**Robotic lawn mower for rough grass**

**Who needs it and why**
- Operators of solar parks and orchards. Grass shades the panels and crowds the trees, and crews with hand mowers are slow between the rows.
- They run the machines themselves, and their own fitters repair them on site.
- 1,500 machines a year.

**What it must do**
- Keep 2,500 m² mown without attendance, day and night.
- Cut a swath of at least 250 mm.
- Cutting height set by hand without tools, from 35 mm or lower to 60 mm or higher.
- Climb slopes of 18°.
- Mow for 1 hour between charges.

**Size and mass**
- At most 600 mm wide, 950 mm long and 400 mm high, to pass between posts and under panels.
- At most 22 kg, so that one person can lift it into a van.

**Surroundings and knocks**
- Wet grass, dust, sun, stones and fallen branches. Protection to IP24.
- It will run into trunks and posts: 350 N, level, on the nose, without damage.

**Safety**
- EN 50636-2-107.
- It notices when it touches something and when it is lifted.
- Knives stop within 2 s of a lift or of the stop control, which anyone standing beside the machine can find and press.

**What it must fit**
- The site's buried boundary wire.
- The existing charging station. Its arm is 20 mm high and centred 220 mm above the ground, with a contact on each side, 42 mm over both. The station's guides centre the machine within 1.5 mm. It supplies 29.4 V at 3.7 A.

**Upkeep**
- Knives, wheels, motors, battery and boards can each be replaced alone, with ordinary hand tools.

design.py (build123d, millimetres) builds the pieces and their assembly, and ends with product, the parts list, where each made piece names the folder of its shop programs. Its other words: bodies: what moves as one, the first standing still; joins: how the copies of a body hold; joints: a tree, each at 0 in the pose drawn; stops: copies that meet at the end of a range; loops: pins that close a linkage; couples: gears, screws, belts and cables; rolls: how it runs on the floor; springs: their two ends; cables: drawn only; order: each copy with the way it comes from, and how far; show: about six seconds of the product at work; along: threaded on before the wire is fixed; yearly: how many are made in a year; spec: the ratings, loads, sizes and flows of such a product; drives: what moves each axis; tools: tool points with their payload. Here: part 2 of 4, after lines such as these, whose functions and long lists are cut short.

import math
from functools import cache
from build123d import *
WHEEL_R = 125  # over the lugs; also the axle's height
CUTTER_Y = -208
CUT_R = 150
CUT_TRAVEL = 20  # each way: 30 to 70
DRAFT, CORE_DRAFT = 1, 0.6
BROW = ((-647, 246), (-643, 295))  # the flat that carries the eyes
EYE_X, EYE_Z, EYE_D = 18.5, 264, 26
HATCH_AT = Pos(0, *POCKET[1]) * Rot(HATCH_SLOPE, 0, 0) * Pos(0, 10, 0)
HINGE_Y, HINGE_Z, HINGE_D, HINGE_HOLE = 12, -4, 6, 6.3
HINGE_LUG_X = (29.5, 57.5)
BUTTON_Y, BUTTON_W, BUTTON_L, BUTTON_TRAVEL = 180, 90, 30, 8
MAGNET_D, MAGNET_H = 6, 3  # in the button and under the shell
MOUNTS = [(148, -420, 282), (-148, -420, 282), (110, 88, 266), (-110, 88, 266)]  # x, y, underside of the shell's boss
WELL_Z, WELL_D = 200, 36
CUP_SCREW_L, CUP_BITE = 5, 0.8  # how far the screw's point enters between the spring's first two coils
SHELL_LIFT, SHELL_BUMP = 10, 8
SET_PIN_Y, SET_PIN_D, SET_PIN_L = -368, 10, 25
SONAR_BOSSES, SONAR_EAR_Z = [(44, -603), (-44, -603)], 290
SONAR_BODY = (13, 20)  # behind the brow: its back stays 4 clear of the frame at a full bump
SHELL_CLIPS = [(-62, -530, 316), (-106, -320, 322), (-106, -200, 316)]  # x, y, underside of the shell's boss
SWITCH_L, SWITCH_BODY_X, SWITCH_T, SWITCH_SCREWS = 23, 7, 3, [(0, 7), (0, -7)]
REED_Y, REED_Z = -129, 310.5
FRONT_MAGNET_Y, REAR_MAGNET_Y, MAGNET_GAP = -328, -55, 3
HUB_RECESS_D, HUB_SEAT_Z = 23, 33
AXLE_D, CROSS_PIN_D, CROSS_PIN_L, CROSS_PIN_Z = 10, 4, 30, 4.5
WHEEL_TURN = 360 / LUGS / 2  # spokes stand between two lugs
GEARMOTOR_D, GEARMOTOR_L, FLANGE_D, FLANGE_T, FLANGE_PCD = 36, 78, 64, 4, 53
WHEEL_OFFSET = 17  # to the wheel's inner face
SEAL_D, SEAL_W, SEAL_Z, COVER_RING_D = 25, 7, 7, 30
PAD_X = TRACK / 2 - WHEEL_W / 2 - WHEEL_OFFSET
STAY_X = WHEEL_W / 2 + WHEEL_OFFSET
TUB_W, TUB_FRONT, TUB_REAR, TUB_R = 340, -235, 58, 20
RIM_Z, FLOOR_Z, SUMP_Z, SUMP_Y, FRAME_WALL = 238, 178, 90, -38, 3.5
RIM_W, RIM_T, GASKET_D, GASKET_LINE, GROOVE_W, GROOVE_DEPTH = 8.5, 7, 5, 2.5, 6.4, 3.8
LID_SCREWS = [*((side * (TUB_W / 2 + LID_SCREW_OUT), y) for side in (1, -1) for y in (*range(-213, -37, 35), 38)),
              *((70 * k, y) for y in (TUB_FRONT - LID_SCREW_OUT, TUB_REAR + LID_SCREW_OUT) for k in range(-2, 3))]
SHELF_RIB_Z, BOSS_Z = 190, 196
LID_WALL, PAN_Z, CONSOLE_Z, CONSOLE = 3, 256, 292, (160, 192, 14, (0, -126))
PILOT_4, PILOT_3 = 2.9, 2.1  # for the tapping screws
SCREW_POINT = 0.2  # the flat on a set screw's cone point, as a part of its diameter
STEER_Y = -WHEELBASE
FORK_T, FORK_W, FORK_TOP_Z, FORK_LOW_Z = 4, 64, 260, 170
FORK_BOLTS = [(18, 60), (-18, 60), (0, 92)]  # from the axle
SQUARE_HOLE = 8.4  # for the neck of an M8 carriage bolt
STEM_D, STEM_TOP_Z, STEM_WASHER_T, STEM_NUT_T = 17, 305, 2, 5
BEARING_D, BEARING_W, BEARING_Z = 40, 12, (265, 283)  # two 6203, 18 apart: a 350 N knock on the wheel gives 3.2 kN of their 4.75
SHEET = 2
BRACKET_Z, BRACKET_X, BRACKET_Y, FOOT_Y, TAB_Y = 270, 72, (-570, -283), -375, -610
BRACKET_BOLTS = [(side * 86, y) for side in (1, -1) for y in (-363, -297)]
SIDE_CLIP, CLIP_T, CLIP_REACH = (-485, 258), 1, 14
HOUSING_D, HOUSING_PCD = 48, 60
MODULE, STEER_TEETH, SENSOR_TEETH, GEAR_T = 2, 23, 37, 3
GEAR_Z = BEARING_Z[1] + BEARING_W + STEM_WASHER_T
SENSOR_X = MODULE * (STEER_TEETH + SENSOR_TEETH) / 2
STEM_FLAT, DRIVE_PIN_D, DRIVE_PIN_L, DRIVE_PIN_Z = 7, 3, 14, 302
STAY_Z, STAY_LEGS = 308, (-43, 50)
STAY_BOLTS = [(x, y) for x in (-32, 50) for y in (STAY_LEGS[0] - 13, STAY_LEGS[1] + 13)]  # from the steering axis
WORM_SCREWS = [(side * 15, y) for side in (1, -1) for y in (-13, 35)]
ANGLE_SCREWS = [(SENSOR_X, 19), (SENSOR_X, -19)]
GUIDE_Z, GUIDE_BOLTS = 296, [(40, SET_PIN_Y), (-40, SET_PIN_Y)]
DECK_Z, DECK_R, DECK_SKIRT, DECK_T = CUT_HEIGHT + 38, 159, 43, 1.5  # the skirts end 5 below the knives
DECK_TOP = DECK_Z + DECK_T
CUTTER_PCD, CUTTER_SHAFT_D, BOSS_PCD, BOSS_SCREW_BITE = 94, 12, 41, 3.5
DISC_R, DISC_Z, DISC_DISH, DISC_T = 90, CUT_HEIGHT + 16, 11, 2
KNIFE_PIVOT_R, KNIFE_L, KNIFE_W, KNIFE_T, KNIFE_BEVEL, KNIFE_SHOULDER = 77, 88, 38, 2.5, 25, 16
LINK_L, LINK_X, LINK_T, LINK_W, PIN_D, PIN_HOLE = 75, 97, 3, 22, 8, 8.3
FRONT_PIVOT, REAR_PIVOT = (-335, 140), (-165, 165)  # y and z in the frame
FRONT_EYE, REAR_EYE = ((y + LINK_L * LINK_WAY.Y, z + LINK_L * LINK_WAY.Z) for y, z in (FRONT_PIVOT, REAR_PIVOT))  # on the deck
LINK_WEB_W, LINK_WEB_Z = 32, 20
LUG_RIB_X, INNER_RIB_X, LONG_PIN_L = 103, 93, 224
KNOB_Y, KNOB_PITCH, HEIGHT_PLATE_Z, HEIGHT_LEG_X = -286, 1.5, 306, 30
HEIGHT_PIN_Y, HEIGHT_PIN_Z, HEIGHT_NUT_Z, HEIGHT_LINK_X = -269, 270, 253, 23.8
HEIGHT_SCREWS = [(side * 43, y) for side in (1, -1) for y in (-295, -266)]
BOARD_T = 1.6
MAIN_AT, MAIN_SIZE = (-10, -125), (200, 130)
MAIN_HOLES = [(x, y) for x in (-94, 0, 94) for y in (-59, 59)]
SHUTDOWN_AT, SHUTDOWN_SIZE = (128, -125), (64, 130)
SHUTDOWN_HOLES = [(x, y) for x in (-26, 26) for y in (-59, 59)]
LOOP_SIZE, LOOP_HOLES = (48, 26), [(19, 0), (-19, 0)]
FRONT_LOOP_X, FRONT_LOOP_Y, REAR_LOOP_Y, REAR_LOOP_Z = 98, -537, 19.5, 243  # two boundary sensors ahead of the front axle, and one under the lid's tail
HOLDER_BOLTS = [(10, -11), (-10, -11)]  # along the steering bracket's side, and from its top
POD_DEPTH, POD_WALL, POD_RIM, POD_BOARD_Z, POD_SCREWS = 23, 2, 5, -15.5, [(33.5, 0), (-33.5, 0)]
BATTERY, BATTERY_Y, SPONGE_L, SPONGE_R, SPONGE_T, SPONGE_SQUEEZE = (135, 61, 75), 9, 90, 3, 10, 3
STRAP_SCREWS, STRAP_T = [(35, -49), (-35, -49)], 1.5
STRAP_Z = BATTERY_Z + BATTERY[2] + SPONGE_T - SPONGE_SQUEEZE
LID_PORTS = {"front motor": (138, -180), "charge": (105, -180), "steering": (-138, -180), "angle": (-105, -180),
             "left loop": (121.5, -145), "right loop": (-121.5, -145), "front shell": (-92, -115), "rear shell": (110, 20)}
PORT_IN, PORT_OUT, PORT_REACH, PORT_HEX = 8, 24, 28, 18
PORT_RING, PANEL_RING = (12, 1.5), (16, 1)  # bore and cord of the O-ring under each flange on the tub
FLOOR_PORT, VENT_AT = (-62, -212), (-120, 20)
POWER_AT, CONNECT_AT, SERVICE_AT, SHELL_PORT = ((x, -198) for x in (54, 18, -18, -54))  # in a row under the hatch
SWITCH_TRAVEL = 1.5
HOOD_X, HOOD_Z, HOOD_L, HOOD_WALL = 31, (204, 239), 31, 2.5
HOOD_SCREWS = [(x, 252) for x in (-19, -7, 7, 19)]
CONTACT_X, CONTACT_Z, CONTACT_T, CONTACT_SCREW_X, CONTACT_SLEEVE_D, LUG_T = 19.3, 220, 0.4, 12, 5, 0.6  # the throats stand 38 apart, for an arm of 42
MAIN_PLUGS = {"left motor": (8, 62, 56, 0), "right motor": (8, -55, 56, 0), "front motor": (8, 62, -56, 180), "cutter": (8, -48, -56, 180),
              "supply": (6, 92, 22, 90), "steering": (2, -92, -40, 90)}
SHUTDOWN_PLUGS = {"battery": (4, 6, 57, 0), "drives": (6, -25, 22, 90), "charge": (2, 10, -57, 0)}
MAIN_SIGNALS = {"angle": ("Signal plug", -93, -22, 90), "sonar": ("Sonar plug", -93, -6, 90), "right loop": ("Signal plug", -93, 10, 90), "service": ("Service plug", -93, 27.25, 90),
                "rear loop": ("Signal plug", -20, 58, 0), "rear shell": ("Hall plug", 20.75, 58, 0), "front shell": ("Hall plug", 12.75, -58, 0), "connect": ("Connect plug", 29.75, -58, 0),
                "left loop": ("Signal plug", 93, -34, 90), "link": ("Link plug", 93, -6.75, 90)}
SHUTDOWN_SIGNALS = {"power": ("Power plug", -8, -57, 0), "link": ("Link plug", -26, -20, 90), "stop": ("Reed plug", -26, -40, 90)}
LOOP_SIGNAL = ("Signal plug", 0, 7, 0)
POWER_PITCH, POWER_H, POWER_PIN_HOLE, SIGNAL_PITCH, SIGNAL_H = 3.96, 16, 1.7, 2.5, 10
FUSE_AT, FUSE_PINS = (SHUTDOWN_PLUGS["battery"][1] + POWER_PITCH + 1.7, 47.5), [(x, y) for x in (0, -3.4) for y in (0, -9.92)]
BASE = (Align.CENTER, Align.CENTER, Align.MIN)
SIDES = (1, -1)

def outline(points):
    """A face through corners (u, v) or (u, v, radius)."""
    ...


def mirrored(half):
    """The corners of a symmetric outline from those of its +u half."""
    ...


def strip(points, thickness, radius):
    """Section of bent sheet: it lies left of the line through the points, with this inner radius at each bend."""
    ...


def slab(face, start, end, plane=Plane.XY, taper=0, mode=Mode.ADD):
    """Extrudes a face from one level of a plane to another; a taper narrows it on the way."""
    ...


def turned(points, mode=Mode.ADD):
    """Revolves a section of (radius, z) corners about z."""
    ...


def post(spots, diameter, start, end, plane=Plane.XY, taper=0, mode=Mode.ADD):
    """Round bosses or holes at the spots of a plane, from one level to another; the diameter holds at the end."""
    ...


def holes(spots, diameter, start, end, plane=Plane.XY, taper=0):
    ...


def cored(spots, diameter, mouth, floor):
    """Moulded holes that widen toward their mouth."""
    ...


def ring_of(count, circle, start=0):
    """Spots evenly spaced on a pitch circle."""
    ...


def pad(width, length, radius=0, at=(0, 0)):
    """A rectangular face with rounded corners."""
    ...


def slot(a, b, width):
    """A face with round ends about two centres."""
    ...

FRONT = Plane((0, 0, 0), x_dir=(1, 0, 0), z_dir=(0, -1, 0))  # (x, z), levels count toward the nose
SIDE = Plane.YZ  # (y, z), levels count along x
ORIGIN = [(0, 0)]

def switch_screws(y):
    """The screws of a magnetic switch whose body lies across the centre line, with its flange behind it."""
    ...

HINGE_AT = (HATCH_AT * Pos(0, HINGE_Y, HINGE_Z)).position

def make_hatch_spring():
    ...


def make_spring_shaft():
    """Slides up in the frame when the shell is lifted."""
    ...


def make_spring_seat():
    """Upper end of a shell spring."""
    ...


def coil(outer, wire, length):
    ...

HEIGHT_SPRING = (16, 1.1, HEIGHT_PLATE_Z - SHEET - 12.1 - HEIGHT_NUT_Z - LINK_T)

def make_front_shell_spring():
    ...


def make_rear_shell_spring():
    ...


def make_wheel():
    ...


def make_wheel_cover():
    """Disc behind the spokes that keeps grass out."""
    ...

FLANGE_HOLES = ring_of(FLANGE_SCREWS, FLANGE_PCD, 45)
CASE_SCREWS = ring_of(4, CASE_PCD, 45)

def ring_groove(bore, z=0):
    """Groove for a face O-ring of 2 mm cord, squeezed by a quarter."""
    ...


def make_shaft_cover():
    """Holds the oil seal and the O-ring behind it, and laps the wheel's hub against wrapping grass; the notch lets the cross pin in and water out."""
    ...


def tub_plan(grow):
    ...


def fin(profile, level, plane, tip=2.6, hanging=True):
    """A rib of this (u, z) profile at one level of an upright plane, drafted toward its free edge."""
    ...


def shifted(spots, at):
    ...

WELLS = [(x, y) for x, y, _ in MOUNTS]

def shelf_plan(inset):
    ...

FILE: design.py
def shelf_skirt():
    with BuildPart() as skirt:
        slab(shelf_plan(0.5), RIM_Z - 1, SHELF_RIB_Z, taper=CORE_DRAFT)
        slab(shelf_plan(3.6), SHELF_RIB_Z, RIM_Z - 1, taper=CORE_DRAFT, mode=Mode.SUBTRACT)
        slab(outline([(TUB_FRONT - 12, SHELF_RIB_Z - 1), (TUB_FRONT + 18, RIM_Z), (0, RIM_Z), (0, SHELF_RIB_Z - 1)]), -200, 200, SIDE, mode=Mode.SUBTRACT)
    return skirt.part


def lid_body(wall):
    """The lid's pan and its console, or the room under them."""
    width, length, radius, at = CONSOLE
    with BuildPart() as body:
        slab(tub_plan(-1 - wall), RIM_Z - wall / 3, PAN_Z - wall, taper=3)
        slab(pad(width - 2 * wall, length - 2 * wall, radius - wall, at), PAN_Z - 4, CONSOLE_Z - wall, taper=3)
        for z in (PAN_Z - wall, CONSOLE_Z - wall):
            fillet(body.faces().filter_by(Plane.XY).filter_by_position(Axis.Z, z - 0.1, z + 0.1)[0].outer_wire().edges(), 4.5 - wall)
    return body.part


LOOP_BOSSES = shifted(LOOP_HOLES, (0, REAR_LOOP_Y))


def make_frame_lid():
    with BuildPart() as lid:
        slab(tub_plan(RIM_W), RIM_Z, RIM_Z + LID_WALL)
        post(LID_SCREWS, 11, RIM_Z, RIM_Z + LID_WALL)
        add(lid_body(0))
        add(lid_body(LID_WALL), mode=Mode.SUBTRACT)
        for y in (-10, 25):
            add(fin([(-TUB_W / 2 + 3, PAN_Z - 2), (-TUB_W / 2 + 3, RIM_Z + 5), (TUB_W / 2 - 3, RIM_Z + 5), (TUB_W / 2 - 3, PAN_Z - 2)], -y - 12, FRONT, 1.8))
        post(switch_screws(REAR_MAGNET_Y), 6.5, CONSOLE_Z - 1, CONSOLE_Z - 9.5, taper=DRAFT)
        cored(switch_screws(REAR_MAGNET_Y), PILOT_3, CONSOLE_Z, CONSOLE_Z - 7.5)  # blind, so the lid stays tight
        post(LOOP_BOSSES, 6.5, PAN_Z - 1, REAR_LOOP_Z, taper=DRAFT)
        cored(LOOP_BOSSES, PILOT_3, REAR_LOOP_Z, PAN_Z - LID_WALL)
        holes(LID_SCREWS, 4.4, RIM_Z, RIM_Z + LID_WALL)
        holes([*LID_PORTS.values(), VENT_AT], 12.2, PAN_Z - LID_WALL, PAN_Z)
        holes([SHELL_PORT], 12.2, CONSOLE_Z - LID_WALL, CONSOLE_Z)
        holes([POWER_AT, CONNECT_AT, SERVICE_AT], 16.2, CONSOLE_Z - LID_WALL, CONSOLE_Z)
    return lid.part


def make_battery_strap():
    """Presses the battery down between its sponges; the origin lies between its screws."""
    drop, y = BOSS_Z - STRAP_Z, STRAP_SCREWS[0][1]
    with BuildPart() as strap:
        slab(strip([(-7, 0), (16, 0), (16, -drop), (BATTERY_Y + BATTERY[1] / 2 - y, -drop)], STRAP_T, STRAP_T), -45, 45, SIDE)
        holes([(x, 0) for x, _ in STRAP_SCREWS], 4.5, 0, STRAP_T)
    return strap.part


def make_sponge_pad():
    with BuildPart() as sponge:
        slab(pad(SPONGE_L, BATTERY[1], SPONGE_R), 0, SPONGE_T)
    return sponge.part


def pod_plan(grow):
    """The room round a boundary sensor's board, grown by so much."""
    return pad(LOOP_SIZE[0] + 2 + 2 * grow, LOOP_SIZE[1] + 2 + 2 * grow, 3 + grow)


def make_sensor_case():
    """Cup round a front boundary sensor, sealed against its holder by an O-ring; the origin lies on its rim."""
    floor = POD_WALL - POD_DEPTH
    with BuildPart() as case:
        slab(pod_plan(POD_WALL + 0.5), 0, -POD_DEPTH, taper=DRAFT)
        slab(pod_plan(POD_RIM), 0, -3.5, taper=DRAFT)
        post(POD_SCREWS, 7.5, 0, -9, taper=DRAFT)
        slab(pod_plan(0.4), 0, floor, taper=DRAFT, mode=Mode.SUBTRACT)
        slab(pod_plan(POD_RIM - 1.1) - pod_plan(POD_RIM - 3.7), 0, -1.5, mode=Mode.SUBTRACT)
        post(LOOP_HOLES, 6.5, floor, POD_BOARD_Z, taper=DRAFT)
        cored(LOOP_HOLES, PILOT_3, POD_BOARD_Z, floor)
        cored(POD_SCREWS, PILOT_3, 0, -9)
    return case.part


HOLDER_REACH = FRONT_LOOP_X - BRACKET_X


def make_sensor_holder():
    """Carries a sensor case beside the steering bracket and is its lid; stainless, which lets the loop's field through. The origin lies over the case's middle."""
    half, side = POD_SCREWS[0][0] + 4.5, LOOP_SIZE[1] / 2 + 1 + POD_RIM
    with BuildPart() as holder:
        slab(strip([(-side, 0), (HOLDER_REACH - SHEET, 0), (HOLDER_REACH - SHEET, -16)], SHEET, SHEET), -half, half, SIDE)
        slab(outline(mirrored([(half - 7, -side, 6), (half, -4, 4), (half, 4, 4), (half - 7, side, 6), (17, side), (17, HOLDER_REACH + 1)])), -20, 5, mode=Mode.INTERSECT)
        holes(POD_SCREWS, 3.4, 0, SHEET)
        holes([LOOP_SIGNAL[1:3]], 10, 0, SHEET)
        holes(shifted(HOLDER_BOLTS, (0, SHEET)), 4.5, -HOLDER_REACH, SHEET - HOLDER_REACH, FRONT)
    return holder.part


def bare_board(size, spots, hole, plugs=None, fuse=False):
    with BuildPart() as board:
        slab(pad(*size), 0, BOARD_T)
        holes(spots, hole, 0, BOARD_T)
        for ways, x, y, turn in (plugs or {}).values():
            pins = [Vector((k - (ways - 1) / 2) * POWER_PITCH, 0).rotate(Axis.Z, turn) for k in range(ways)]
            holes([(x + pin.X, y + pin.Y) for pin in pins], POWER_PIN_HOLE, 0, BOARD_T)
        if fuse:
            holes(shifted(FUSE_PINS, FUSE_AT), 1.8, 0, BOARD_T)
    return board.part


def make_main_board():
    return bare_board(MAIN_SIZE, MAIN_HOLES, 4.3, MAIN_PLUGS)


def make_shutdown_board():
    return bare_board(SHUTDOWN_SIZE, SHUTDOWN_HOLES, 3.2, SHUTDOWN_PLUGS, fuse=True)


def make_boundary_sensor():
    return bare_board(LOOP_SIZE, LOOP_HOLES, 3.2)


def make_contact_cover():
    """Hood behind the mouth that takes the station's arm; the origin lies on its back, at the floor's height."""
    low, high = HOOD_Z
    with BuildPart() as hood:
        slab(outline(mirrored([(HOOD_X, low, 4), (HOOD_X, high, 4)])), 0, HOOD_L, FRONT, taper=CORE_DRAFT)
        slab(outline(mirrored([(HOOD_X - 2.4, low - 5), (HOOD_X - 2.4, high - 2.4, 2)])), HOOD_L, HOOD_WALL, FRONT, taper=CORE_DRAFT, mode=Mode.SUBTRACT)
        slab(outline(mirrored([(HOOD_X - 4, high - 2), (HOOD_X - 4, high + 19, 3)])), 0, HOOD_WALL, FRONT)
        holes(HOOD_SCREWS, 3.3, 0, HOOD_WALL, FRONT)
        holes([(side * CONTACT_SCREW_X, CONTACT_Z) for side in SIDES], CONTACT_SLEEVE_D, 0, HOOD_WALL, FRONT)
    return hood.part


def make_charging_contact():
    """Three sprung fingers that lean in to a throat behind a flared lead-in; the origin lies on the foot, level with its screw."""
    with BuildPart() as contact:
        slab(strip([(CONTACT_X + 4, -27.5), (CONTACT_X, -22.5), (CONTACT_X + 6, 0), (CONTACT_SCREW_X - 5, 0)], CONTACT_T, 2 * CONTACT_T), -10, 10)
        for z in (-3.5, 3.5):
            slab(slot((-19, z), (-7, z), 2.4), CONTACT_X - 2, CONTACT_X + 6, SIDE, mode=Mode.SUBTRACT)
        holes([(CONTACT_SCREW_X, 0)], 3.3, 0, CONTACT_T, FRONT)
    return contact.part


# ---------------------------------------------------------------- Fork and steering

def make_motor_stay():
    """Carries the front gearmotor; the origin lies on the axle, x points to the rear and y up."""
    with BuildPart() as stay:
        slab(outline(mirrored([(40, -40, 10), (40, 42, 10), (FORK_W / 2, 50, 10), (FORK_W / 2, 74, 10), (14, 106, 10)])), 0, FORK_T)
        holes(ORIGIN, GEARMOTOR_D + 0.4, 0, FORK_T)
        holes(FLANGE_HOLES, 4, 0, FORK_T)  # M4
        holes(CASE_SCREWS, 4.5, 0, FORK_T)
        for spot in FORK_BOLTS:
            slab(pad(SQUARE_HOLE, SQUARE_HOLE, 0.5, spot), 0, FORK_T, mode=Mode.SUBTRACT)
    return stay.part


def make_front_fork():
    """One-sided fork; the origin lies on the steering axis, on top of the crown."""
    leg, axle = STAY_X + 2 * FORK_T, WHEEL_R - FORK_TOP_Z
    with BuildPart() as fork:
        slab(strip([(leg, FORK_LOW_Z - FORK_TOP_Z), (leg, 0), (-22, 0)], FORK_T, FORK_T), -FORK_W / 2, FORK_W / 2, FRONT)
        slab(outline([(leg + 1, -FORK_W), (leg + 1, FORK_W), (30, FORK_W), (30, FORK_W / 2), (-22, FORK_W / 2, 16), (-22, -FORK_W / 2, 16), (30, -FORK_W / 2), (30, -FORK_W)]), -100, 1, mode=Mode.INTERSECT)
        holes(ORIGIN, 14.2, -FORK_T, 0)
        holes(shifted(FORK_BOLTS, (0, axle)), 9, leg - FORK_T, leg, SIDE)
    return fork.part


STEM_COLLAR = BEARING_Z[0] - STEM_WASHER_T - FORK_TOP_Z
STEM_L, STEM_BORE, STEM_BORE_D, STEM_FLAT_Z = STEM_TOP_Z - FORK_TOP_Z, 14, 8.5, GEAR_Z - FORK_TOP_Z - 0.3
STEM_THREAD_L, STEM_SLOT = STEM_NUT_T + 1.5, (DRIVE_PIN_D + 0.1, 5.5)  # M17 x 1; width and depth
STEM = [(6.5, -3), (7, -2.5), (7, 0), (12, 0), (12, STEM_COLLAR), (STEM_D / 2, STEM_COLLAR), (STEM_D / 2, STEM_L - 0.6), (STEM_D / 2 - 0.6, STEM_L)]


def make_fork_stem():
    """Welded into the fork's crown. A nut clamps the gear on its flat; the motor's shaft floats in the bore and drives by its cross pin in the slot."""
    width, depth = STEM_SLOT
    with BuildPart() as stem:
        turned([(0, STEM[0][1]), *STEM, (0, STEM_L)])
        holes(ORIGIN, STEM_BORE_D, STEM_L, STEM_L - STEM_BORE)
        slab(pad(10, 20, at=(STEM_FLAT + 5, 0)), STEM_FLAT_Z, STEM_L, mode=Mode.SUBTRACT)
        slab(pad(width, 20), STEM_L - depth, STEM_L, mode=Mode.SUBTRACT)
    return stem.part


BEARING_SEAT = BEARING_D - 0.02  # N7
HOUSING_LOW, HOUSING_TOP = BEARING_Z[0] - BRACKET_Z, BEARING_Z[1] + BEARING_W - BRACKET_Z
HOUSING = [(HOUSING_D / 2 - 0.6, HOUSING_LOW), (HOUSING_D / 2, HOUSING_LOW + 0.6), (HOUSING_D / 2, 0), (36, 0), (36, 7), (HOUSING_D / 2, 7), (HOUSING_D / 2, HOUSING_TOP)]
HOUSING_BORES = [[(BEARING_SEAT / 2 + 0.6, end), (BEARING_SEAT / 2, end + way * 0.6), (BEARING_SEAT / 2, end + way * BEARING_W), (17, end + way * BEARING_W)]
                 for end, way in ((HOUSING_LOW, 1), (HOUSING_TOP, -1))]
HOUSING_SCREWS = ring_of(4, HOUSING_PCD, 45)


def make_bearing_housing():
    """A bearing seat in each end, with a shoulder between them; its spigot goes through the steering bracket."""
    with BuildPart() as housing:
        turned([*HOUSING, *HOUSING_BORES[1], *HOUSING_BORES[0][::-1]])
        holes(HOUSING_SCREWS, 5, 0, HOUSING[4][1])  # M5
    return housing.part


def make_steering_bracket():
    """Channel from the frame's shelf over the front wheel; the origin lies on the steering axis, on its top."""
    (front, rear), tab = (y - STEER_Y for y in BRACKET_Y), TAB_Y - STEER_Y
    foot, toe, x = RIM_Z - BRACKET_Z, FOOT_Y - STEER_Y, BRACKET_X - SHEET
    with BuildPart() as bracket:
        slab(strip([(-97, foot), (-x, foot), (-x, -SHEET), (x, -SHEET), (x, foot), (97, foot)], SHEET, SHEET), -rear, -front, FRONT)
        slab(outline([(front - 1, -14), (front + 40, -23), (toe - 8, -23), (toe, foot + 6), (toe, foot - 1), (front - 1, foot - 1)]), -100, 100, SIDE, mode=Mode.SUBTRACT)
        slab(strip([(tab + SHEET, -26), (tab + SHEET, -SHEET), (front, -SHEET)], SHEET, SHEET), -26, 26, SIDE)
        holes(ORIGIN, HOUSING_D + 0.3, -SHEET, 0)
        for window in (pad(96, 28, 8, (0, 94)), pad(21, 72, 8, (-49, 4)), pad(112, 64, 6, (0, rear))):
            slab(window, -SHEET, 0, mode=Mode.SUBTRACT)
        holes(HOUSING_SCREWS, 5.5, -SHEET, 0)
        holes([*STAY_BOLTS, *shifted(GUIDE_BOLTS, (0, -STEER_Y))], 6.6, -SHEET, 0)
        holes(shifted(BRACKET_BOLTS, (0, -STEER_Y)), 6.6, foot, foot + SHEET)
        holes(shifted([SIDE_CLIP], (-STEER_Y, -BRACKET_Z)), 4.5, 0, BRACKET_X, SIDE)
        holes(shifted(HOLDER_BOLTS, (FRONT_LOOP_Y - STEER_Y, 0)), 4.5, -BRACKET_X, BRACKET_X, SIDE)
        holes(shifted(HOOD_SCREWS, (0, -BRACKET_Z)), 2.4, -tab, -tab - SHEET, FRONT)
    return bracket.part


def make_steering_stay():
    """Bridge over the gears for the motor and the angle sensor; the origin lies on the steering axis, under its feet."""
    (front, rear), top = STAY_LEGS, STAY_Z - BRACKET_Z
    with BuildPart() as stay:
        slab(strip([(front - 23, 0), (front + SHEET, 0), (front + SHEET, top - SHEET), (rear - SHEET, top - SHEET), (rear - SHEET, 0), (rear + 23, 0)], SHEET, SHEET), -44, 74, SIDE)
        holes(ORIGIN, 14, top - SHEET, top)
        holes([(SENSOR_X, 0)], 12.2, top - SHEET, top)
        holes([*WORM_SCREWS, *ANGLE_SCREWS], 4.5, top - SHEET, top)
        holes(STAY_BOLTS, 6.6, 0, SHEET)
    return stay.part


def gear_outline(teeth, backlash=0.3):
    """Involute teeth of 20 degrees, each flank as one arc; a tooth points along x."""
    pitch, pressure = MODULE * teeth / 2, math.radians(20)
    base, root, tip = pitch * math.cos(pressure), pitch - 1.25 * MODULE, pitch + MODULE
    involute = lambda r: math.tan(a := math.acos(min(base / r, 1))) - a
    half = lambda r: (math.pi * MODULE / 2 - backlash / 2) / (2 * pitch) + involute(pitch) - involute(r)
    spot = lambda r, k, side: Vector(r, 0).rotate(Axis.Z, math.degrees(side * half(r)) + 360 * k / teeth)
    start, edges = max(base, root + 0.5), []
    for k in range(teeth):
        for side in SIDES:
            edges += [Edge.make_line(spot(root, k, side), spot(start, k, side)), Edge.make_three_point_arc(*(spot(r, k, side) for r in (start, pitch, tip)))]
        edges += [Edge.make_line(spot(tip, k, -1), spot(tip, k, 1)), Edge.make_line(spot(root, k, 1), spot(root, k + 1, -1))]
    return Face(Wire(edges))


def flatted(diameter, flat):
    """A round face with a flat on its +x side."""
    return Face(Wire.make_circle(diameter / 2)) - pad(diameter, diameter, at=(flat + diameter / 2, 0))


def make_steering_gear():
    with BuildPart() as gear:
        slab(gear_outline(STEER_TEETH), 0, GEAR_T)
        slab(flatted(STEM_D + 0.15, STEM_FLAT + 0.05), 0, GEAR_T, mode=Mode.SUBTRACT)
    return gear.part


def make_sensor_gear():
    with BuildPart() as gear:
        slab(gear_outline(SENSOR_TEETH), 0, GEAR_T)
        slab(flatted(6.1, 2.05), 0, GEAR_T, mode=Mode.SUBTRACT)
        holes(ring_of(5, 40), 17, 0, GEAR_T)
    return gear.part


def make_cover_guide():
    """The shell's set pin floats in its hole, and its tongue carries the front shell sensor."""
    top = GUIDE_Z - BRACKET_Z
    with BuildPart() as guide:
        slab(strip([(-50, 0), (-25, 0), (-25, top - SHEET), (25, top - SHEET), (25, 0), (50, 0)], SHEET, SHEET), -19, 19, FRONT)
        slab(pad(28, 40, 3, (0, FRONT_MAGNET_Y - SET_PIN_Y - 5)), top - SHEET, top)
        holes(ORIGIN, SET_PIN_D + 2 * SHELL_BUMP + 0.2, top - SHEET, top)
        holes(switch_screws(FRONT_MAGNET_Y - SET_PIN_Y), 2.4, top - SHEET, top)
        holes([(x, 0) for x, _ in GUIDE_BOLTS], 6.6, 0, SHEET)
    return guide.part


# ---------------------------------------------------------------- Cutter and height adjuster

CUTTER_SCREWS, DISC_BOLTS = ring_of(4, CUTTER_PCD, 45), ring_of(3, BOSS_PCD, 90)
DECK_LUG_X = LINK_X - 2.6 - LINK_T
HEIGHT_LUG_X = HEIGHT_LINK_X - 1.8 - LINK_T


def make_deck():
    """Guard over the knives. Its skirts close both sides and the whole rear; the grass comes in at the front, behind the wheel. The origin lies on the cutter's axis, on its underside."""
    flat = DECK_R - 2 * DECK_T
    corner, ahead = flat * math.tan(math.radians(22.5)), -105
    skirt = strip([(0, 0), (DECK_R - DECK_T, 0), (DECK_R - DECK_T, -DECK_SKIRT)], DECK_T, DECK_T) & pad(20, 4 * DECK_SKIRT, at=(flat + 7, 0))
    with BuildPart() as deck:
        slab(outline(mirrored([(90, 1 - flat, 20), (flat - 3, ahead), (flat - 3, corner - 1), (corner - 1, flat - 3)])), 0, DECK_T)
        for turn in (45, 90, 135):
            slab(skirt, 1.5 - corner, corner - 1.5, FRONT.rotated((0, 0, turn)))
        for side in SIDES:
            slab(skirt, side * (1.5 - corner), -side * ahead, FRONT.rotated((0, 0, 90 - side * 90)))
        slab(outline([(ahead + 20, -DECK_SKIRT), (ahead, -20), (ahead, -DECK_SKIRT)]), -200, 200, SIDE, mode=Mode.SUBTRACT)
        holes(ORIGIN, 40.3, 0, DECK_T)
        holes(CUTTER_SCREWS, 6.6, 0, DECK_T)
    return deck.part


def bent_lug(eye_z):
    rise = eye_z - DECK_TOP
    with BuildPart() as lug:
        slab(strip([(-22, 0), (LINK_T, 0), (LINK_T, rise + LINK_W / 2)], LINK_T, LINK_T), -LINK_W / 2, LINK_W / 2, FRONT)
        slab(outline(mirrored([(LINK_W / 2, 0), (LINK_W / 2, rise + LINK_W / 2, 10)])), -25, 5, SIDE, mode=Mode.INTERSECT)
        holes([(0, rise)], PIN_HOLE, 0, LINK_T, SIDE)
    return lug.part


def make_deck_lug():
    """For the rear links and the height link."""
    return bent_lug(REAR_EYE[1])


def make_front_lug():
    """For the link bracket."""
    return bent_lug(FRONT_EYE[1])


def flat_link(length, width):
    with BuildPart() as link:
        slab(slot((0, 0), (length, 0), width), 0, LINK_T)
        holes([(0, 0), (length, 0)], PIN_HOLE, 0, LINK_T)
    return link.part


def make_rear_link():
    return flat_link(LINK_L, LINK_W)


def make_height_link():
    return flat_link(HEIGHT_PIN_Z - REAR_EYE[1], 18)


def make_link_bracket():
    """Both front links in one piece, so that the deck can't roll; the origin lies on their pivot in the frame."""
    r, web = LINK_W / 2, LINK_WEB_Z
    with BuildPart() as bracket:
        slab(strip([(-LINK_X, -r), (-LINK_X, web), (LINK_X, web), (LINK_X, -r)], LINK_T, LINK_T), r, -LINK_L - r, FRONT)
        slab(outline([(-r, -r, 10), (LINK_L + r, -r, 10), (LINK_L + r, r, 10), (LINK_WEB_W, r), (LINK_WEB_W, web + 5), (0, web + 5), (0, r), (-r, r, 10)]), -110, 110, SIDE, mode=Mode.INTERSECT)
        holes([(0, 0), (LINK_L, 0)], PIN_HOLE, -110, 110, SIDE)
    return bracket.part


LONG_PIN_HOLE_X = LUG_RIB_X + 4.4


def make_link_pin():
    with BuildPart() as pin:
        post(ORIGIN, PIN_D, -LONG_PIN_L / 2, LONG_PIN_L / 2, SIDE)
        holes([(side * LONG_PIN_HOLE_X, 0) for side in SIDES], 2, -PIN_D, PIN_D)
    return pin.part


def make_height_plate():
    """Bridge that carries the knob; its slots guide the height pin. The origin lies on the knob's axis, under the feet."""
    top, x, y, z = HEIGHT_PLATE_Z - RIM_Z, HEIGHT_LEG_X - SHEET, HEIGHT_PIN_Y - KNOB_Y, HEIGHT_PIN_Z - RIM_Z
    with BuildPart() as plate:
        slab(strip([(-52, 0), (-x, 0), (-x, top - SHEET), (x, top - SHEET), (x, 0), (52, 0)], SHEET, SHEET), 18, -29, FRONT)
        slab(slot((y, z - CUT_TRAVEL - 1), (y, z + CUT_TRAVEL + 1), PIN_HOLE), -35, 35, SIDE, mode=Mode.SUBTRACT)
        holes(ORIGIN, 10.3, top - SHEET, top)
        holes(shifted(HEIGHT_SCREWS, (0, -KNOB_Y)), 4.5, 0, SHEET)
    return plate.part


def make_height_bracket():
    """Rides on the knob bolt by the nut that is welded under it."""
    x, y, z = HEIGHT_LINK_X - 0.3, HEIGHT_PIN_Y - KNOB_Y, HEIGHT_PIN_Z - HEIGHT_NUT_Z
    with BuildPart() as bracket:
        slab(strip([(-x, z + 9), (-x, 0), (x, 0), (x, z + 9)], LINK_T, LINK_T), 13, -y - 9, FRONT)
        holes(ORIGIN, 10.8, 0, LINK_T)
        holes([(y, z)], PIN_HOLE, -x, x, SIDE)
    return bracket.part


BOSS = [(9.5, -DISC_T), (10, 0.5 - DISC_T), (10, 0), (27.5, 0), (27.5, 8), (14, 8), (14, 19.5), (13.5, 20)]
BOSS_SCREW_Z = 14


def make_cutter_boss():
    with BuildPart() as boss:
        turned([(0, BOSS[0][1]), *BOSS, (0, BOSS[-1][1])])
        holes(ORIGIN, CUTTER_SHAFT_D, BOSS[0][1], BOSS[-1][1])
        holes(DISC_BOLTS, 6, 0, BOSS[4][1])  # M6
        holes([(0, BOSS_SCREW_Z)], 6, 0, BOSS[-2][0], SIDE)  # M6
    return boss.part


DISC_LINE, DISC_BEND = [(0, -DISC_T), (34, -DISC_T), (56, -DISC_T - DISC_DISH), (DISC_R, -DISC_T - DISC_DISH)], 8
KNIFE_PIVOTS, HOLDING_HOLE, HOLDING_D, DISC_PILOT = ring_of(2, 2 * KNIFE_PIVOT_R), (0, 72), 10, 2 * BOSS[1][0] + 0.2


def make_knife_disc():
    with BuildPart() as disc:
        revolve(Plane.XZ * strip(DISC_LINE, DISC_T, DISC_BEND), Axis.Z)
        holes(ORIGIN, DISC_PILOT, -20, 1)
        holes(DISC_BOLTS, 6.6, -20, 1)
        holes([HOLDING_HOLE], HOLDING_D, -20, 1)
        for spot in KNIFE_PIVOTS:
            slab(pad(SQUARE_HOLE, SQUARE_HOLE, 0.5, spot), -20, 1, mode=Mode.SUBTRACT)
    return disc.part


CUP_T, CUP_BEND = 1.5, 3.5
CUP_LINE = [(0, -16), (34, -16), (36, -CUP_T), (56, -CUP_T)]
CUP_HOLE = 57


def make_cutter_cover():
    """Drawn cup that keeps grass off the motor's shaft."""
    with BuildPart() as cover:
        revolve(Plane.XZ * strip(CUP_LINE, CUP_T, CUP_BEND), Axis.Z)
        holes(ORIGIN, CUP_HOLE, -20, 1)
        holes(CUTTER_SCREWS, 6.6, -CUP_T, 0)
    return cover.part


KNIFE_LAND = 0.2


def knife_blank():
    tip = CUT_R - KNIFE_PIVOT_R
    with BuildPart() as blank:
        slab(outline([(tip - KNIFE_L, -12, 9), (20, -KNIFE_W / 2, 20), (tip + 1, -KNIFE_W / 2), (tip + 1, KNIFE_W / 2), (20, KNIFE_W / 2, 20), (tip - KNIFE_L, 12, 9)]), 0, KNIFE_T)
        post([(-KNIFE_PIVOT_R, 0)], 2 * CUT_R, 0, KNIFE_T, mode=Mode.INTERSECT)
        holes(ORIGIN, KNIFE_SHOULDER + 0.4, 0, KNIFE_T)
    return blank.part


def make_knife():
    """Double-edged, since the rotor runs both ways."""
    with BuildPart() as knife:
        add(knife_blank())
        run = KNIFE_T / math.tan(math.radians(KNIFE_BEVEL))
        slab(outline(mirrored([(KNIFE_W / 2 + 1, -1), (KNIFE_W / 2 + 1, KNIFE_LAND), (KNIFE_W / 2, KNIFE_LAND), (KNIFE_W / 2 - run, KNIFE_LAND + KNIFE_T)])), -20, KNIFE_L, SIDE, mode=Mode.INTERSECT)
    return knife.part


# ---------------------------------------------------------------- Bought units

AXLE_END = WHEEL_OFFSET + HUB_SEAT_Z - 0.3
FLANGE_RING_D = 39


def make_gearmotor():
    with BuildPart() as motor:
        post(ORIGIN, FLANGE_D, 0, FLANGE_T)
        post(ORIGIN, GEARMOTOR_D, -GEARMOTOR_L, 0)
        chamfer(motor.edges().sort_by(Axis.Z)[0], 1)
        turned([(17.4, -42), (19, -42), (19, -40.5), (17.4, -40.5)], Mode.SUBTRACT)  # joint between gearbox and motor
        ring_groove(FLANGE_RING_D)
        holes(FLANGE_HOLES, 4.5, 0, FLANGE_T)
        holes(ORIGIN, AXLE_D + 0.08, -24, FLANGE_T)
    return motor.part


def make_gearmotor_shaft():
    with BuildPart() as shaft:
        post(ORIGIN, AXLE_D, -23.9, AXLE_END)
        chamfer(shaft.edges().sort_by(Axis.Z)[-1], 0.6)
        holes([(0, WHEEL_OFFSET + CROSS_PIN_Z)], CROSS_PIN_D, -AXLE_D, AXLE_D, SIDE)
        holes(ORIGIN, 6, AXLE_END - 14, AXLE_END)  # M6
    return shaft.part


def make_cutter_motor():
    with BuildPart() as motor:
        slab(pad(80, 80, 6), 0, 10)
        post(ORIGIN, 76, 10, 60)
        fillet(motor.edges().sort_by(Axis.Z)[-1], 3)
        post(ORIGIN, 40, -2, 0)
        holes(CUTTER_SCREWS, 6, 0, 10)  # M6
        holes(ORIGIN, CUTTER_SHAFT_D + 0.06, -2, 45)
    return motor.part


def make_cutter_shaft():
    end = DISC_Z - DECK_TOP
    with BuildPart() as shaft:
        post(ORIGIN, CUTTER_SHAFT_D - 0.02, end, 44.9)
        chamfer(shaft.edges().sort_by(Axis.Z)[0], 0.5)
        with Locations(Plane((CUTTER_SHAFT_D / 2 - BOSS_SCREW_BITE, 0, end + BOSS_SCREW_Z), z_dir=(1, 0, 0))):  # drilled seat: the set screw stands in it like a pin
            add(pointed_rod(6.1, BOSS_SCREW_BITE + 1), mode=Mode.SUBTRACT)
    return shaft.part


def make_steering_motor():
    """Worm gearmotor, 58 x 40; it stands on its mounting face with the shaft down and the motor to the rear."""
    with BuildPart() as motor:
        slab(pad(40, 58, 3, (0, 11)), 0, 33)
        post([(0, 16.5)], 31.5, -40, -92, FRONT)
        post([(0, 16.5)], 12.6, -92, -94.4, FRONT)
        post(ORIGIN, 13, -1, 0)
        holes(ORIGIN, 8.1, -1, 33)
        holes(WORM_SCREWS, 4, 0, 8)  # M4
    return motor.part

def make_steering_shaft():
    with BuildPart() as shaft:
        post(ORIGIN, 7.98, -15, 33)
        holes([(0, DRIVE_PIN_Z - STAY_Z)], DRIVE_PIN_D, -5, 5, FRONT)
    return shaft.part


def make_angle_sensor():
    with BuildPart() as sensor:
        slab(slot((0, -19), (0, 19), 10), 0, 3)
        post(ORIGIN, 26, 0, 14)
        post(ORIGIN, 12, -4, 0)
        holes([(0, y) for _, y in ANGLE_SCREWS], 4.4, 0, 3)
        holes(ORIGIN, 8.06, -4, 8)
        holes(ORIGIN, 12.1, 3.95, 8)
    return sensor.part


ANGLE_SEAT = GEAR_Z + GEAR_T - STAY_Z


def make_angle_shaft():
    seat = ANGLE_SEAT
    with BuildPart() as shaft:
        post(ORIGIN, 8, seat, 4)
        post(ORIGIN, 12, 4, 7.95)
        slab(flatted(6, 2), seat - GEAR_T + 0.4, seat)
        post(ORIGIN, 4, seat - GEAR_T - 7.5, seat - GEAR_T + 0.4)  # M4
    return shaft.part


def make_ultrasonic_unit():
    """Sender and receiver in one housing; the origin lies between them, 1.5 behind the left face."""
    ear, y = SONAR_EAR_Z - EYE_Z, SONAR_BOSSES[0][1] - BROW[0][0]
    with BuildPart() as unit:
        slab(slot((-EYE_X, 0), (EYE_X, 0), EYE_D + 1), -SONAR_BODY[0], -SONAR_BODY[1], FRONT)
        post([(EYE_X, 0)], EYE_D, -SONAR_BODY[0], 1.5, FRONT)
        post([(-EYE_X, 0)], EYE_D, -SONAR_BODY[0], 5, FRONT)
        fillet(unit.edges().filter_by(GeomType.CIRCLE).filter_by_position(Axis.Y, -6, 0), 2)
        slab(outline([(SONAR_BODY[1] - 4, 10), (SONAR_BODY[1], 10), (29, ear - 3), (y, ear - 3), (y, ear), (27, ear)]), -12, 12, SIDE)
        slab(slot((-SONAR_BOSSES[0][0], y), (SONAR_BOSSES[0][0], y), 9), ear - 3, ear)
        holes([(x, y) for x, _ in SONAR_BOSSES], 3.3, ear - 3, ear)
    return unit.part


def make_battery():
    with BuildPart() as battery:
        Box(*BATTERY, align=BASE)
        fillet(battery.edges(), 4)
    return battery.part


def make_proximity_switch():
    """Flat pack 23 x 14 x 6, with two holes 14 apart in its flange."""
    with BuildPart() as switch:
        slab(pad(14, SWITCH_L, 1, (SWITCH_BODY_X / 2, 0)), -SWITCH_T, 0)
        slab(pad(7, SWITCH_L, 1, (SWITCH_BODY_X, 0)), 0, SWITCH_T)
        holes(SWITCH_SCREWS, 3.2, -SWITCH_T, 0)
    return switch.part


def flange_groove(bore, cord):
    """Under a flange and round its thread; it squeezes the O-ring by a quarter."""
    return washer(bore, bore + 2.8 * cord, 0.75 * cord)


def flange_seal(bore, cord):
    return Pos(0, 0, 0.375 * cord) * o_ring(bore, cord)


def make_panel_switch():
    """Sealed 16 mm push switch; the panel's face is z = 0."""
    with BuildPart() as switch:
        turned([(0, -26), (7, -26), (7, -15), (8, -15), (8, 0), (10, 0), (10, 1.2), (9.2, 2), (6.05, 2), (6.05, -1), (6.55, -1), (6.55, -2.5 - SWITCH_TRAVEL), (0, -2.5 - SWITCH_TRAVEL)])
        add(flange_groove(*PANEL_RING), mode=Mode.SUBTRACT)
    return switch.part


def make_switch_button():
    with BuildPart() as button:
        turned([(0, -2.5), (6.5, -2.5), (6.5, -1), (6, -1), (6, 3.5, 0.5), (0, 3.5)])
    return button.part


def make_service_socket():
    with BuildPart() as socket:
        turned([(0, -22), (7, -22), (7, -12), (8, -12), (8, 0), (10, 0), (10, 9, 1.5), (0, 9)])
        add(flange_groove(*PANEL_RING), mode=Mode.SUBTRACT)
    return socket.part


def make_panel_connector():
    """M12 socket with its angled plug screwed on; the cable leaves toward -y."""
    with BuildPart() as connector:
        turned([(0, -PORT_IN), (6, -PORT_IN), (6, 6), (7.25, 6), (7.25, 16), (5.8, 16), (5.8, PORT_OUT + 6, 3), (0, PORT_OUT + 6)])
        add(hexagon(PORT_HEX, 3.5))
        add(flange_groove(*PORT_RING), mode=Mode.SUBTRACT)
        post([(0, PORT_OUT)], 8, 0, PORT_REACH, FRONT, 2)
    return connector.part


def cable_clip(cable, hole):
    """P-clip; the origin lies under its screw hole, and the cable runs along y."""
    r = cable / 2 + 1
    with BuildPart() as clip:
        slab(pad(CLIP_REACH + 6, 12, 2, (CLIP_REACH / 2 - 3, 0)), 0, CLIP_T)
        post([(CLIP_REACH, r)], 2 * r - 0.2, -5, 5, FRONT)
        holes([(CLIP_REACH, r)], cable, -6, 6, FRONT)
        holes(ORIGIN, hole, 0, CLIP_T)
    return clip.part


def make_ring_terminal():
    """Angled, for M3."""
    with BuildPart() as terminal:
        slab(slot((0, 0), (6, 0), 7), 0, LUG_T)
        post([(6.5, 0)], 3.6, 0, 9)
        holes(ORIGIN, 3.2, 0, LUG_T)
    return terminal.part


def make_vent():
    with BuildPart() as vent:
        turned([(2, -9), (6, -9), (6, 3), (8, 3), (8, 7, 1.5), (0, 7), (0, 5), (2, 5)])
        add(hexagon(PORT_HEX, 3, 4))
        add(flange_groove(*PORT_RING), mode=Mode.SUBTRACT)
    return vent.part


def make_grommet():
    """For a 10 hole in a 2 mm wall; drawn as it grips the 5 mm cable."""
    with BuildPart() as grommet:
        turned([(2.5, -2), (7, -2, 0.8), (7, 0), (5, 0), (5, 2), (7, 2), (7, 4, 0.8), (2.5, 4)])
    return grommet.part


def cord_ring(plan, cord):
    """A ring of round rubber cord along the edge of a face."""
    with BuildPart() as ring:
        path = plan.outer_wire()
        with BuildSketch(Plane(path @ 0, z_dir=path % 0)):
            Circle(cord / 2)
        sweep(path=path)
    return ring.part


def make_gasket():
    return cord_ring(tub_plan(GASKET_LINE), GASKET_D)


def make_knob():
    """Star knob 50 with an M10 x 95 stud; the hub's face is z = 0."""
    with BuildPart() as knob:
        post(ORIGIN, 50, 17, 34)
        holes(ring_of(7, 58), 16, 17, 34)
        post(ORIGIN, 18, 0, 17)
        post(ORIGIN, 10, -95, 0)
    return knob.part


def make_plug(ways, pitch, width, height):
    """A board socket with its keyed, latched plug in it."""
    with BuildPart() as plug:
        slab(pad((ways + 0.4) * pitch + 1, width, 0.4), 0, height * 0.6)
        slab(pad(ways * pitch + 0.6, width - 1.6, 0.4), height * 0.6, height)
        slab(pad(pitch + 1, 1.4, at=(0, width / 2 - 0.5)), height * 0.4, height * 0.9)
    return plug.part


def make_oil_seal():
    with BuildPart() as seal:
        turned([(AXLE_D / 2, SEAL_W), (AXLE_D / 2, 1), (7, 1), (7, SEAL_W - 1.5), (SEAL_D / 2 - 1.5, SEAL_W - 1.5), (SEAL_D / 2 - 1.5, 0), (SEAL_D / 2, 0), (SEAL_D / 2, SEAL_W)])
    return seal.part


# ---------------------------------------------------------------- Standard parts

def hexagon(flats, height, bore=0):
    with BuildPart() as part:
        with BuildSketch():
            RegularPolygon(flats / 2, 6, major_radius=False)
            if bore:
                Circle(bore / 2, mode=Mode.SUBTRACT)
        extrude(amount=height)
    return part.part


def washer(bore, outside, thickness):
    return coil(outside, (outside - bore) / 2, thickness)


def o_ring(bore, cord):
    with BuildPart() as ring:
        Torus((bore + cord) / 2, cord / 2)
    return ring.part


def rod(diameter, length):
    with BuildPart() as part:
        post(ORIGIN, diameter, 0, length)
    return part.part


def socket_screw(d, length, head):
    with BuildPart() as screw:
        turned([(0, -length), (d / 2, -length), (d / 2, 0), (head / 2, 0), (head / 2, d, d / 10), (0, d)])
        with Locations((0, 0, d / 2)):
            add(hexagon(0.8 * d, d), mode=Mode.SUBTRACT)
    return screw.part


def pan_screw(d, length, head, height, point=0):
    tip = [(0.1 * d, -length), (d / 2, point - length)] if point else [(d / 2, -length)]
    with BuildPart() as screw:
        turned([(0, -length), *tip, (d / 2, 0), (head / 2, 0), (head / 2, height, height / 2), (0, height)])
        for size in ((d, d / 4), (d / 4, d)):
            slab(pad(*size), height / 2, height, mode=Mode.SUBTRACT)
    return screw.part


def tapping_screw(d, length):
    return pan_screw(d, length, 1.9 * d, 0.83 * d, 0.8 * d)


def hex_bolt(d, length, flats, height, flange=0):
    with BuildPart() as bolt:
        add(hexagon(flats, height))
        post(ORIGIN, d, -length, 0)
        if flange:
            turned([(0, 0), (flange / 2, 0), (flange / 2, 1.1), (flats / 2 - 0.5, 2.2), (0, 2.2)])
    return bolt.part


def pointed_rod(d, length):
    """With a 90 degree cone point, which stands on z = 0."""
    tip = SCREW_POINT * d / 2
    with BuildPart() as part:
        turned([(0, 0), (tip, 0), (d / 2, d / 2 - tip), (d / 2, length), (0, length)])
    return part.part


def set_screw(d, length):
    with BuildPart() as screw:
        with Locations((0, 0, -length)):
            add(pointed_rod(d, length))
        with Locations((0, 0, -d / 2)):
            add(hexagon(d / 2, d), mode=Mode.SUBTRACT)
    return screw.part


def make_stem_nut():
    """Slotted shaft nut KM3."""
    with BuildPart() as nut:
        turned([(STEM_D / 2, 0), (12, 0), (14, 1), (14, STEM_NUT_T), (STEM_D / 2, STEM_NUT_T)])
        with PolarLocations(14, 4, 45):
            Box(4, 4, STEM_NUT_T, align=BASE, mode=Mode.SUBTRACT)
    return nut.part


def lock_nut(d, flats, body, height):
    with BuildPart() as nut:
        add(hexagon(flats, body, d))
        turned([(d / 2, body), (flats * 0.47, body), (flats * 0.4, height), (d / 2, height)])
    return nut.part


def square_neck_bolt(length, neck, shoulder=0):
    """M8 with a domed head; a knife swings on the shoulder."""
    with BuildPart() as bolt:
        head = KNIFE_SHOULDER / 2 + 3 if shoulder else 10
        turned([(0, -length), (4, -length), (4, 0), (head, 0), (head, 1), (head - 4, 4, 8), (0, 4)])
        slab(pad(8, 8, 0.8), -shoulder - neck, 0)
        if shoulder:
            post(ORIGIN, KNIFE_SHOULDER, -shoulder, 0)
    return bolt.part


def clevis_pin(d, length, head, hole):
    with BuildPart() as pin:
        turned([(0, -length), (d / 2 - 0.8, -length), (d / 2, 1.4 - length), (d / 2, 0), (head / 2, 0), (head / 2, d * 3 / 8), (0, d * 3 / 8)])
        holes([(0, 3.5 - length)], hole, -d, d, SIDE)
    return pin.part


def split_pin(d, through):
    """Drawn as fitted, with its legs bent apart behind the pin; the eye's foot is z = 0."""
    with BuildPart() as pin:
        post(ORIGIN, d, -through - d, 0.6)
        post([(0, 1.25 * d)], 2 * d, -d / 2.2, d / 2.2, FRONT)
        holes([(0, 1.25 * d)], d, -d, d, FRONT)
        for side in SIDES:
            slab(slot((side * d / 8, -through - d / 2), (side * through * 0.7, -through * 1.3), d / 2), -d / 3, d / 3, FRONT)
    return pin.part


def e_clip(groove, outside, thickness):
    """Open toward +x."""
    with BuildPart() as clip:
        add(washer(groove, outside, thickness))
        slab(outline([(0, -0.41 * groove), (0.3 * groove, -0.41 * groove), (outside / 2, -0.55 * groove), (outside / 2, 0.55 * groove), (0.3 * groove, 0.41 * groove), (0, 0.41 * groove)]), 0, thickness, mode=Mode.SUBTRACT)
    return clip.part


def brass_insert(d, length):
    with BuildPart() as insert:
        post(ORIGIN, d + 1, -length, 0)
        holes(ORIGIN, d, -length, 0)
    return insert.part


# ---------------------------------------------------------------- Places

UP, DOWN, LEFT, RIGHT, AHEAD, BEHIND = (0, 0, 1), (0, 0, -1), (1, 0, 0), (-1, 0, 0), (0, -1, 0), (0, 1, 0)


def at(x, y, z, up=UP, across=None):
    """A place whose z axis points along up."""
    return Plane((x, y, z), x_dir=across or (LEFT if up[0] == 0 else DOWN), z_dir=up).location


def spread(spots, z, up=UP, on=Location()):
    return [on * at(x, y, z, up) for x, y in spots]


AXLES = [(PAD_X, 0, WHEEL_R), (-PAD_X, 0, WHEEL_R), (STAY_X, STEER_Y, WHEEL_R)]  # left, right, front
OUTWARD = [LEFT, RIGHT, RIGHT]
DRIVES = [at(*axle, way) for axle, way in zip(AXLES, OUTWARD)]
SHAFTS = [Pos(axle) * Rot(WHEEL_TURN, 0, 0) * at(0, 0, 0, way) for axle, way in zip(AXLES, OUTWARD)]
HUBS = [shaft * Pos(0, 0, WHEEL_OFFSET) for shaft in SHAFTS]
STAY = at(*AXLES[2], LEFT, BEHIND)
STEER = Pos(0, STEER_Y, 0)
CUTTER = Pos(0, CUTTER_Y, 0)
DISC_RIM_Z = DISC_Z - DISC_DISH
HOOD = Pos(0, TAB_Y, 0)
BUTTON = HATCH_AT * Pos(0, BUTTON_Y, 0)
BOARD_TOP = BOSS_Z + BOARD_T
MAIN, SHUTDOWN = Pos(*MAIN_AT, BOSS_Z), Pos(*SHUTDOWN_AT, BOSS_Z)
PODS = [at(side * FRONT_LOOP_X, FRONT_LOOP_Y, BRACKET_Z - SHEET, UP, (0, side, 0)) for side in SIDES]
LOOP_BOARDS = {"left": PODS[0] * Pos(0, 0, POD_BOARD_Z), "right": PODS[1] * Pos(0, 0, POD_BOARD_Z), "rear": at(0, REAR_LOOP_Y, REAR_LOOP_Z, DOWN)}
BOARDS = {"main": MAIN, "shutdown": SHUTDOWN, **LOOP_BOARDS}
HOLDER_SCREWS = [pod * at(x, HOLDER_REACH - SHEET, z + SHEET, AHEAD) for pod in PODS for x, z in HOLDER_BOLTS]
REED, FRONT_HALL, REAR_HALL = (at(0, y + SWITCH_BODY_X, z, UP, AHEAD) for y, z in ((REED_Y, REED_Z), (FRONT_MAGNET_Y, GUIDE_Z + SWITCH_T), (REAR_MAGNET_Y, CONSOLE_Z + SWITCH_T)))
DECK_PIVOTS = [(side, eye) for eye in (FRONT_EYE, REAR_EYE) for side in SIDES]
HEIGHT_EYE = (HEIGHT_PIN_Y, REAR_EYE[1])
OUT = {1: LEFT, -1: RIGHT}
IN = {1: RIGHT, -1: LEFT}
# Clevis pins: where each head seats, and its way out
DECK_PINS = [((side * (LINK_X + LINK_T), *eye), OUT[side]) for side, eye in DECK_PIVOTS] + [((HEIGHT_LINK_X + LINK_T, *HEIGHT_EYE), LEFT)]
FRAME_PINS = [((side * (LUG_RIB_X + 1.7), *REAR_PIVOT), OUT[side]) for side in SIDES]
HEIGHT_PIN = ((-HEIGHT_LEG_X - 0.1, HEIGHT_PIN_Y, HEIGHT_PIN_Z), RIGHT)
HATCH_PINS = [((side * (HINGE_LUG_X[0] - 1.5), HINGE_AT.Y, HINGE_AT.Z), IN[side], UP) for side in SIDES]
DECK_PIN_L, FRAME_PIN_L, HEIGHT_PIN_L, HATCH_PIN_L, WASHER_T = 16, 20, 70, 40, 1.6
PINS = [*((pin, DECK_PIN_L) for pin in DECK_PINS), *((pin, FRAME_PIN_L) for pin in FRAME_PINS), (HEIGHT_PIN, HEIGHT_PIN_L)]


SEATS = [at(x, y, z, DOWN, IN[x / abs(x)]) for x, y, z in MOUNTS]
CUPS = [at(x, y, WELL_Z, UP, IN[x / abs(x)]) for x, y in WELLS]
PORTS = {**{name: at(*spot, PAN_Z) for name, spot in LID_PORTS.items()}, "shell": at(*SHELL_PORT, CONSOLE_Z), "cutter": at(*FLOOR_PORT, FLOOR_Z, DOWN)}
STAY_SPOTS = [*shifted(STAY_BOLTS, (0, STEER_Y)), *GUIDE_BOLTS]
MOTOR_CLIP, FORK_CLIP = Pos(*BRACKET_BOLTS[0], RIM_Z + SHEET), STAY * Pos(*FORK_BOLTS[2], 2 * FORK_T)
LEAD_CLIPS = [at(*BRACKET_BOLTS[2], RIM_Z + SHEET, UP, RIGHT), at(*STAY_SPOTS[3], BRACKET_Z + SHEET, UP, BEHIND)]  # steering motor, angle sensor
LOOP_CLIPS = [at(*spot, BRACKET_Z + SHEET, UP, OUT[side]) for spot, side in zip(GUIDE_BOLTS, SIDES)]
CHARGE_CLIP = at(BRACKET_X, *SIDE_CLIP, LEFT)
ROOF_CLIPS = [at(*boss, DOWN, RIGHT) for boss in SHELL_CLIPS]
LUGS_AT = [HOOD * at(side * CONTACT_SCREW_X, 0, CONTACT_Z, BEHIND, UP) for side in SIDES]
STOP_SLEEVE_L = HEIGHT_SPRING[2] - CUT_TRAVEL
BEARING_SPACER_L = BEARING_Z[1] - BEARING_Z[0] - BEARING_W


def on_clips(places, *clipped):
    """Places of bolts or nuts, those with these numbers raised by the cable clip under them."""
    return [place * Pos(0, 0, CLIP_T if k in clipped else 0) for k, place in enumerate(places)]


def on_pin(pin, depth):
    """A place on a clevis pin, so far from its head."""
    return at(*pin[0], pin[1], pin[2] if len(pin) > 2 else BEHIND) * Pos(0, 0, -depth)


def through_pin(pin, length, d):
    """The place of the split pin in a clevis pin's cross hole: its eye lies ahead, or below."""
    return on_pin(pin, length - 3.5) * Pos(-d / 2 - 0.05, 0, 0) * Rot(0, -90, 0) * Rot(0, 0, 90)


def socket(board, x, y, turn):
    return BOARDS[board] * Pos(x, y, BOARD_T) * Rot(0, 0, turn)


POWER_SOCKETS = [(board, name, *place) for board, plugs in (("main", MAIN_PLUGS), ("shutdown", SHUTDOWN_PLUGS)) for name, place in plugs.items()]
SIGNAL_SOCKETS = [*((board, name, *place) for board, plugs in (("main", MAIN_SIGNALS), ("shutdown", SHUTDOWN_SIGNALS)) for name, place in plugs.items()),
                  *((board, "coil", *LOOP_SIGNAL) for board in LOOP_BOARDS)]


def power_sockets(ways):
    return [socket(board, *place) for board, _, n, *place in POWER_SOCKETS if n == ways]


def signal_sockets(piece):
    return [socket(board, *place) for board, _, kind, *place in SIGNAL_SOCKETS if kind == piece]


if __name__ == "__main__":
    wheel, wheel_cover, shaft_cover, gearmotor, gearmotor_shaft = make_wheel(), make_wheel_cover(), make_shaft_cover(), make_gearmotor(), make_gearmotor_shaft()
    spring_shaft, spring_seat, front_spring, rear_spring = make_spring_shaft(), make_spring_seat(), make_front_shell_spring(), make_rear_shell_spring()
    knife, deck_lug, front_lug, rear_link, contact, holder, sensor = make_knife(), make_deck_lug(), make_front_lug(), make_rear_link(), make_charging_contact(), make_sensor_holder(), make_boundary_sensor()
    sponge, proximity_switch, connector, seal, hatch_spring, grommet = make_sponge_pad(), make_proximity_switch(), make_panel_connector(), make_oil_seal(), make_hatch_spring(), make_grommet()
    sensor_case, sensor_ring, contact_sleeve, loop_clip = make_sensor_case(), cord_ring(pod_plan(POD_RIM - 2.4), 2), washer(3.2, CONTACT_SLEEVE_D, HOOD_WALL), cable_clip(5, 6.4)
    screw_4x13, screw_4x16, screw_4x25, screw_3x10 = tapping_screw(3.9, 13), tapping_screw(3.9, 16), tapping_screw(3.9, 25), tapping_screw(2.9, 9.5)
    screw_3x6, screw_m4x8, screw_m4x12, screw_m4x16, screw_m6x20 = tapping_screw(2.9, 6.5), socket_screw(4, 8, 7), socket_screw(4, 12, 7), socket_screw(4, 16, 7), socket_screw(6, 20, 10)
    screw_m5x8, bolt_m6x12, bolt_m6x20, flange_bolt = pan_screw(5, 8, 9.5, 2.75), hex_bolt(6, 12, 10, 4), hex_bolt(6, 20, 10, 4), hex_bolt(6, 12, 10, 6.6, 14.2)
    screw_m3x8, screw_m6x12, bolt_m6x16, cup_screw = pan_screw(3, 8, 5.6, 2.4), socket_screw(6, 12, 10), hex_bolt(6, 16, 10, 4), set_screw(4, CUP_SCREW_L)
    lead_clip, side_clip, terminal, cover_ring = cable_clip(4, 6.4), cable_clip(4, 4.3), make_ring_terminal(), o_ring(COVER_RING_D, 2)
    nut_m3, nut_m4, nut_m6, nut_m8, thin_nut = lock_nut(3, 5.5, 2.4, 4), lock_nut(4, 7, 3.2, 5), lock_nut(6, 10, 5.2, 7), lock_nut(8, 13, 6.8, 9.2), hexagon(16, 5, 10)
    washer_6, washer_8, washer_10, spring_washer = washer(6.4, 12, WASHER_T), washer(8.4, 16, WASHER_T), washer(10.5, 20, 2), washer(6.1, 11.8, WASHER_T)
    hub_washer, shaft_washer, stem_washer, spacer = washer(6.4, 18, WASHER_T), washer(10.2, 35.5, WASHER_T), washer(17.1, 24, STEM_WASHER_T), washer(6.2, 7.8, 4.5)
    insert_m4, insert_m6, port_nut, panel_nut = brass_insert(4, 8), brass_insert(6, 10), hexagon(15, 4, 12), hexagon(18, 3, 16)
    outer_ring, inner_ring, flange_ring, cross_pin = washer(24.5, BEARING_D, BEARING_W), washer(STEM_D, 24.4, BEARING_W), o_ring(FLANGE_RING_D, 2), rod(CROSS_PIN_D, CROSS_PIN_L)
    fork_bolt, knife_bolt, magnet, mount_clip = square_neck_bolt(20, 3.5), square_neck_bolt(16, 1.8, 3), rod(MAGNET_D, MAGNET_H), e_clip(8, 16, 1)
    deck_pin, frame_pin, hatch_pin = clevis_pin(PIN_D, DECK_PIN_L, 14, 2), clevis_pin(PIN_D, FRAME_PIN_L, 14, 2), clevis_pin(HINGE_D, HATCH_PIN_L, 10, 1.6)
    cotter, small_cotter, panel_switch, switch_button = split_pin(1.75, PIN_D), split_pin(1.35, HINGE_D), make_panel_switch(), make_switch_button()
    port_ring, panel_ring = flange_seal(*PORT_RING), flange_seal(*PANEL_RING)
    plug_8, plug_6, plug_4, plug_2 = (make_plug(ways, POWER_PITCH, 8.5, POWER_H) for ways in (8, 6, 4, 2))
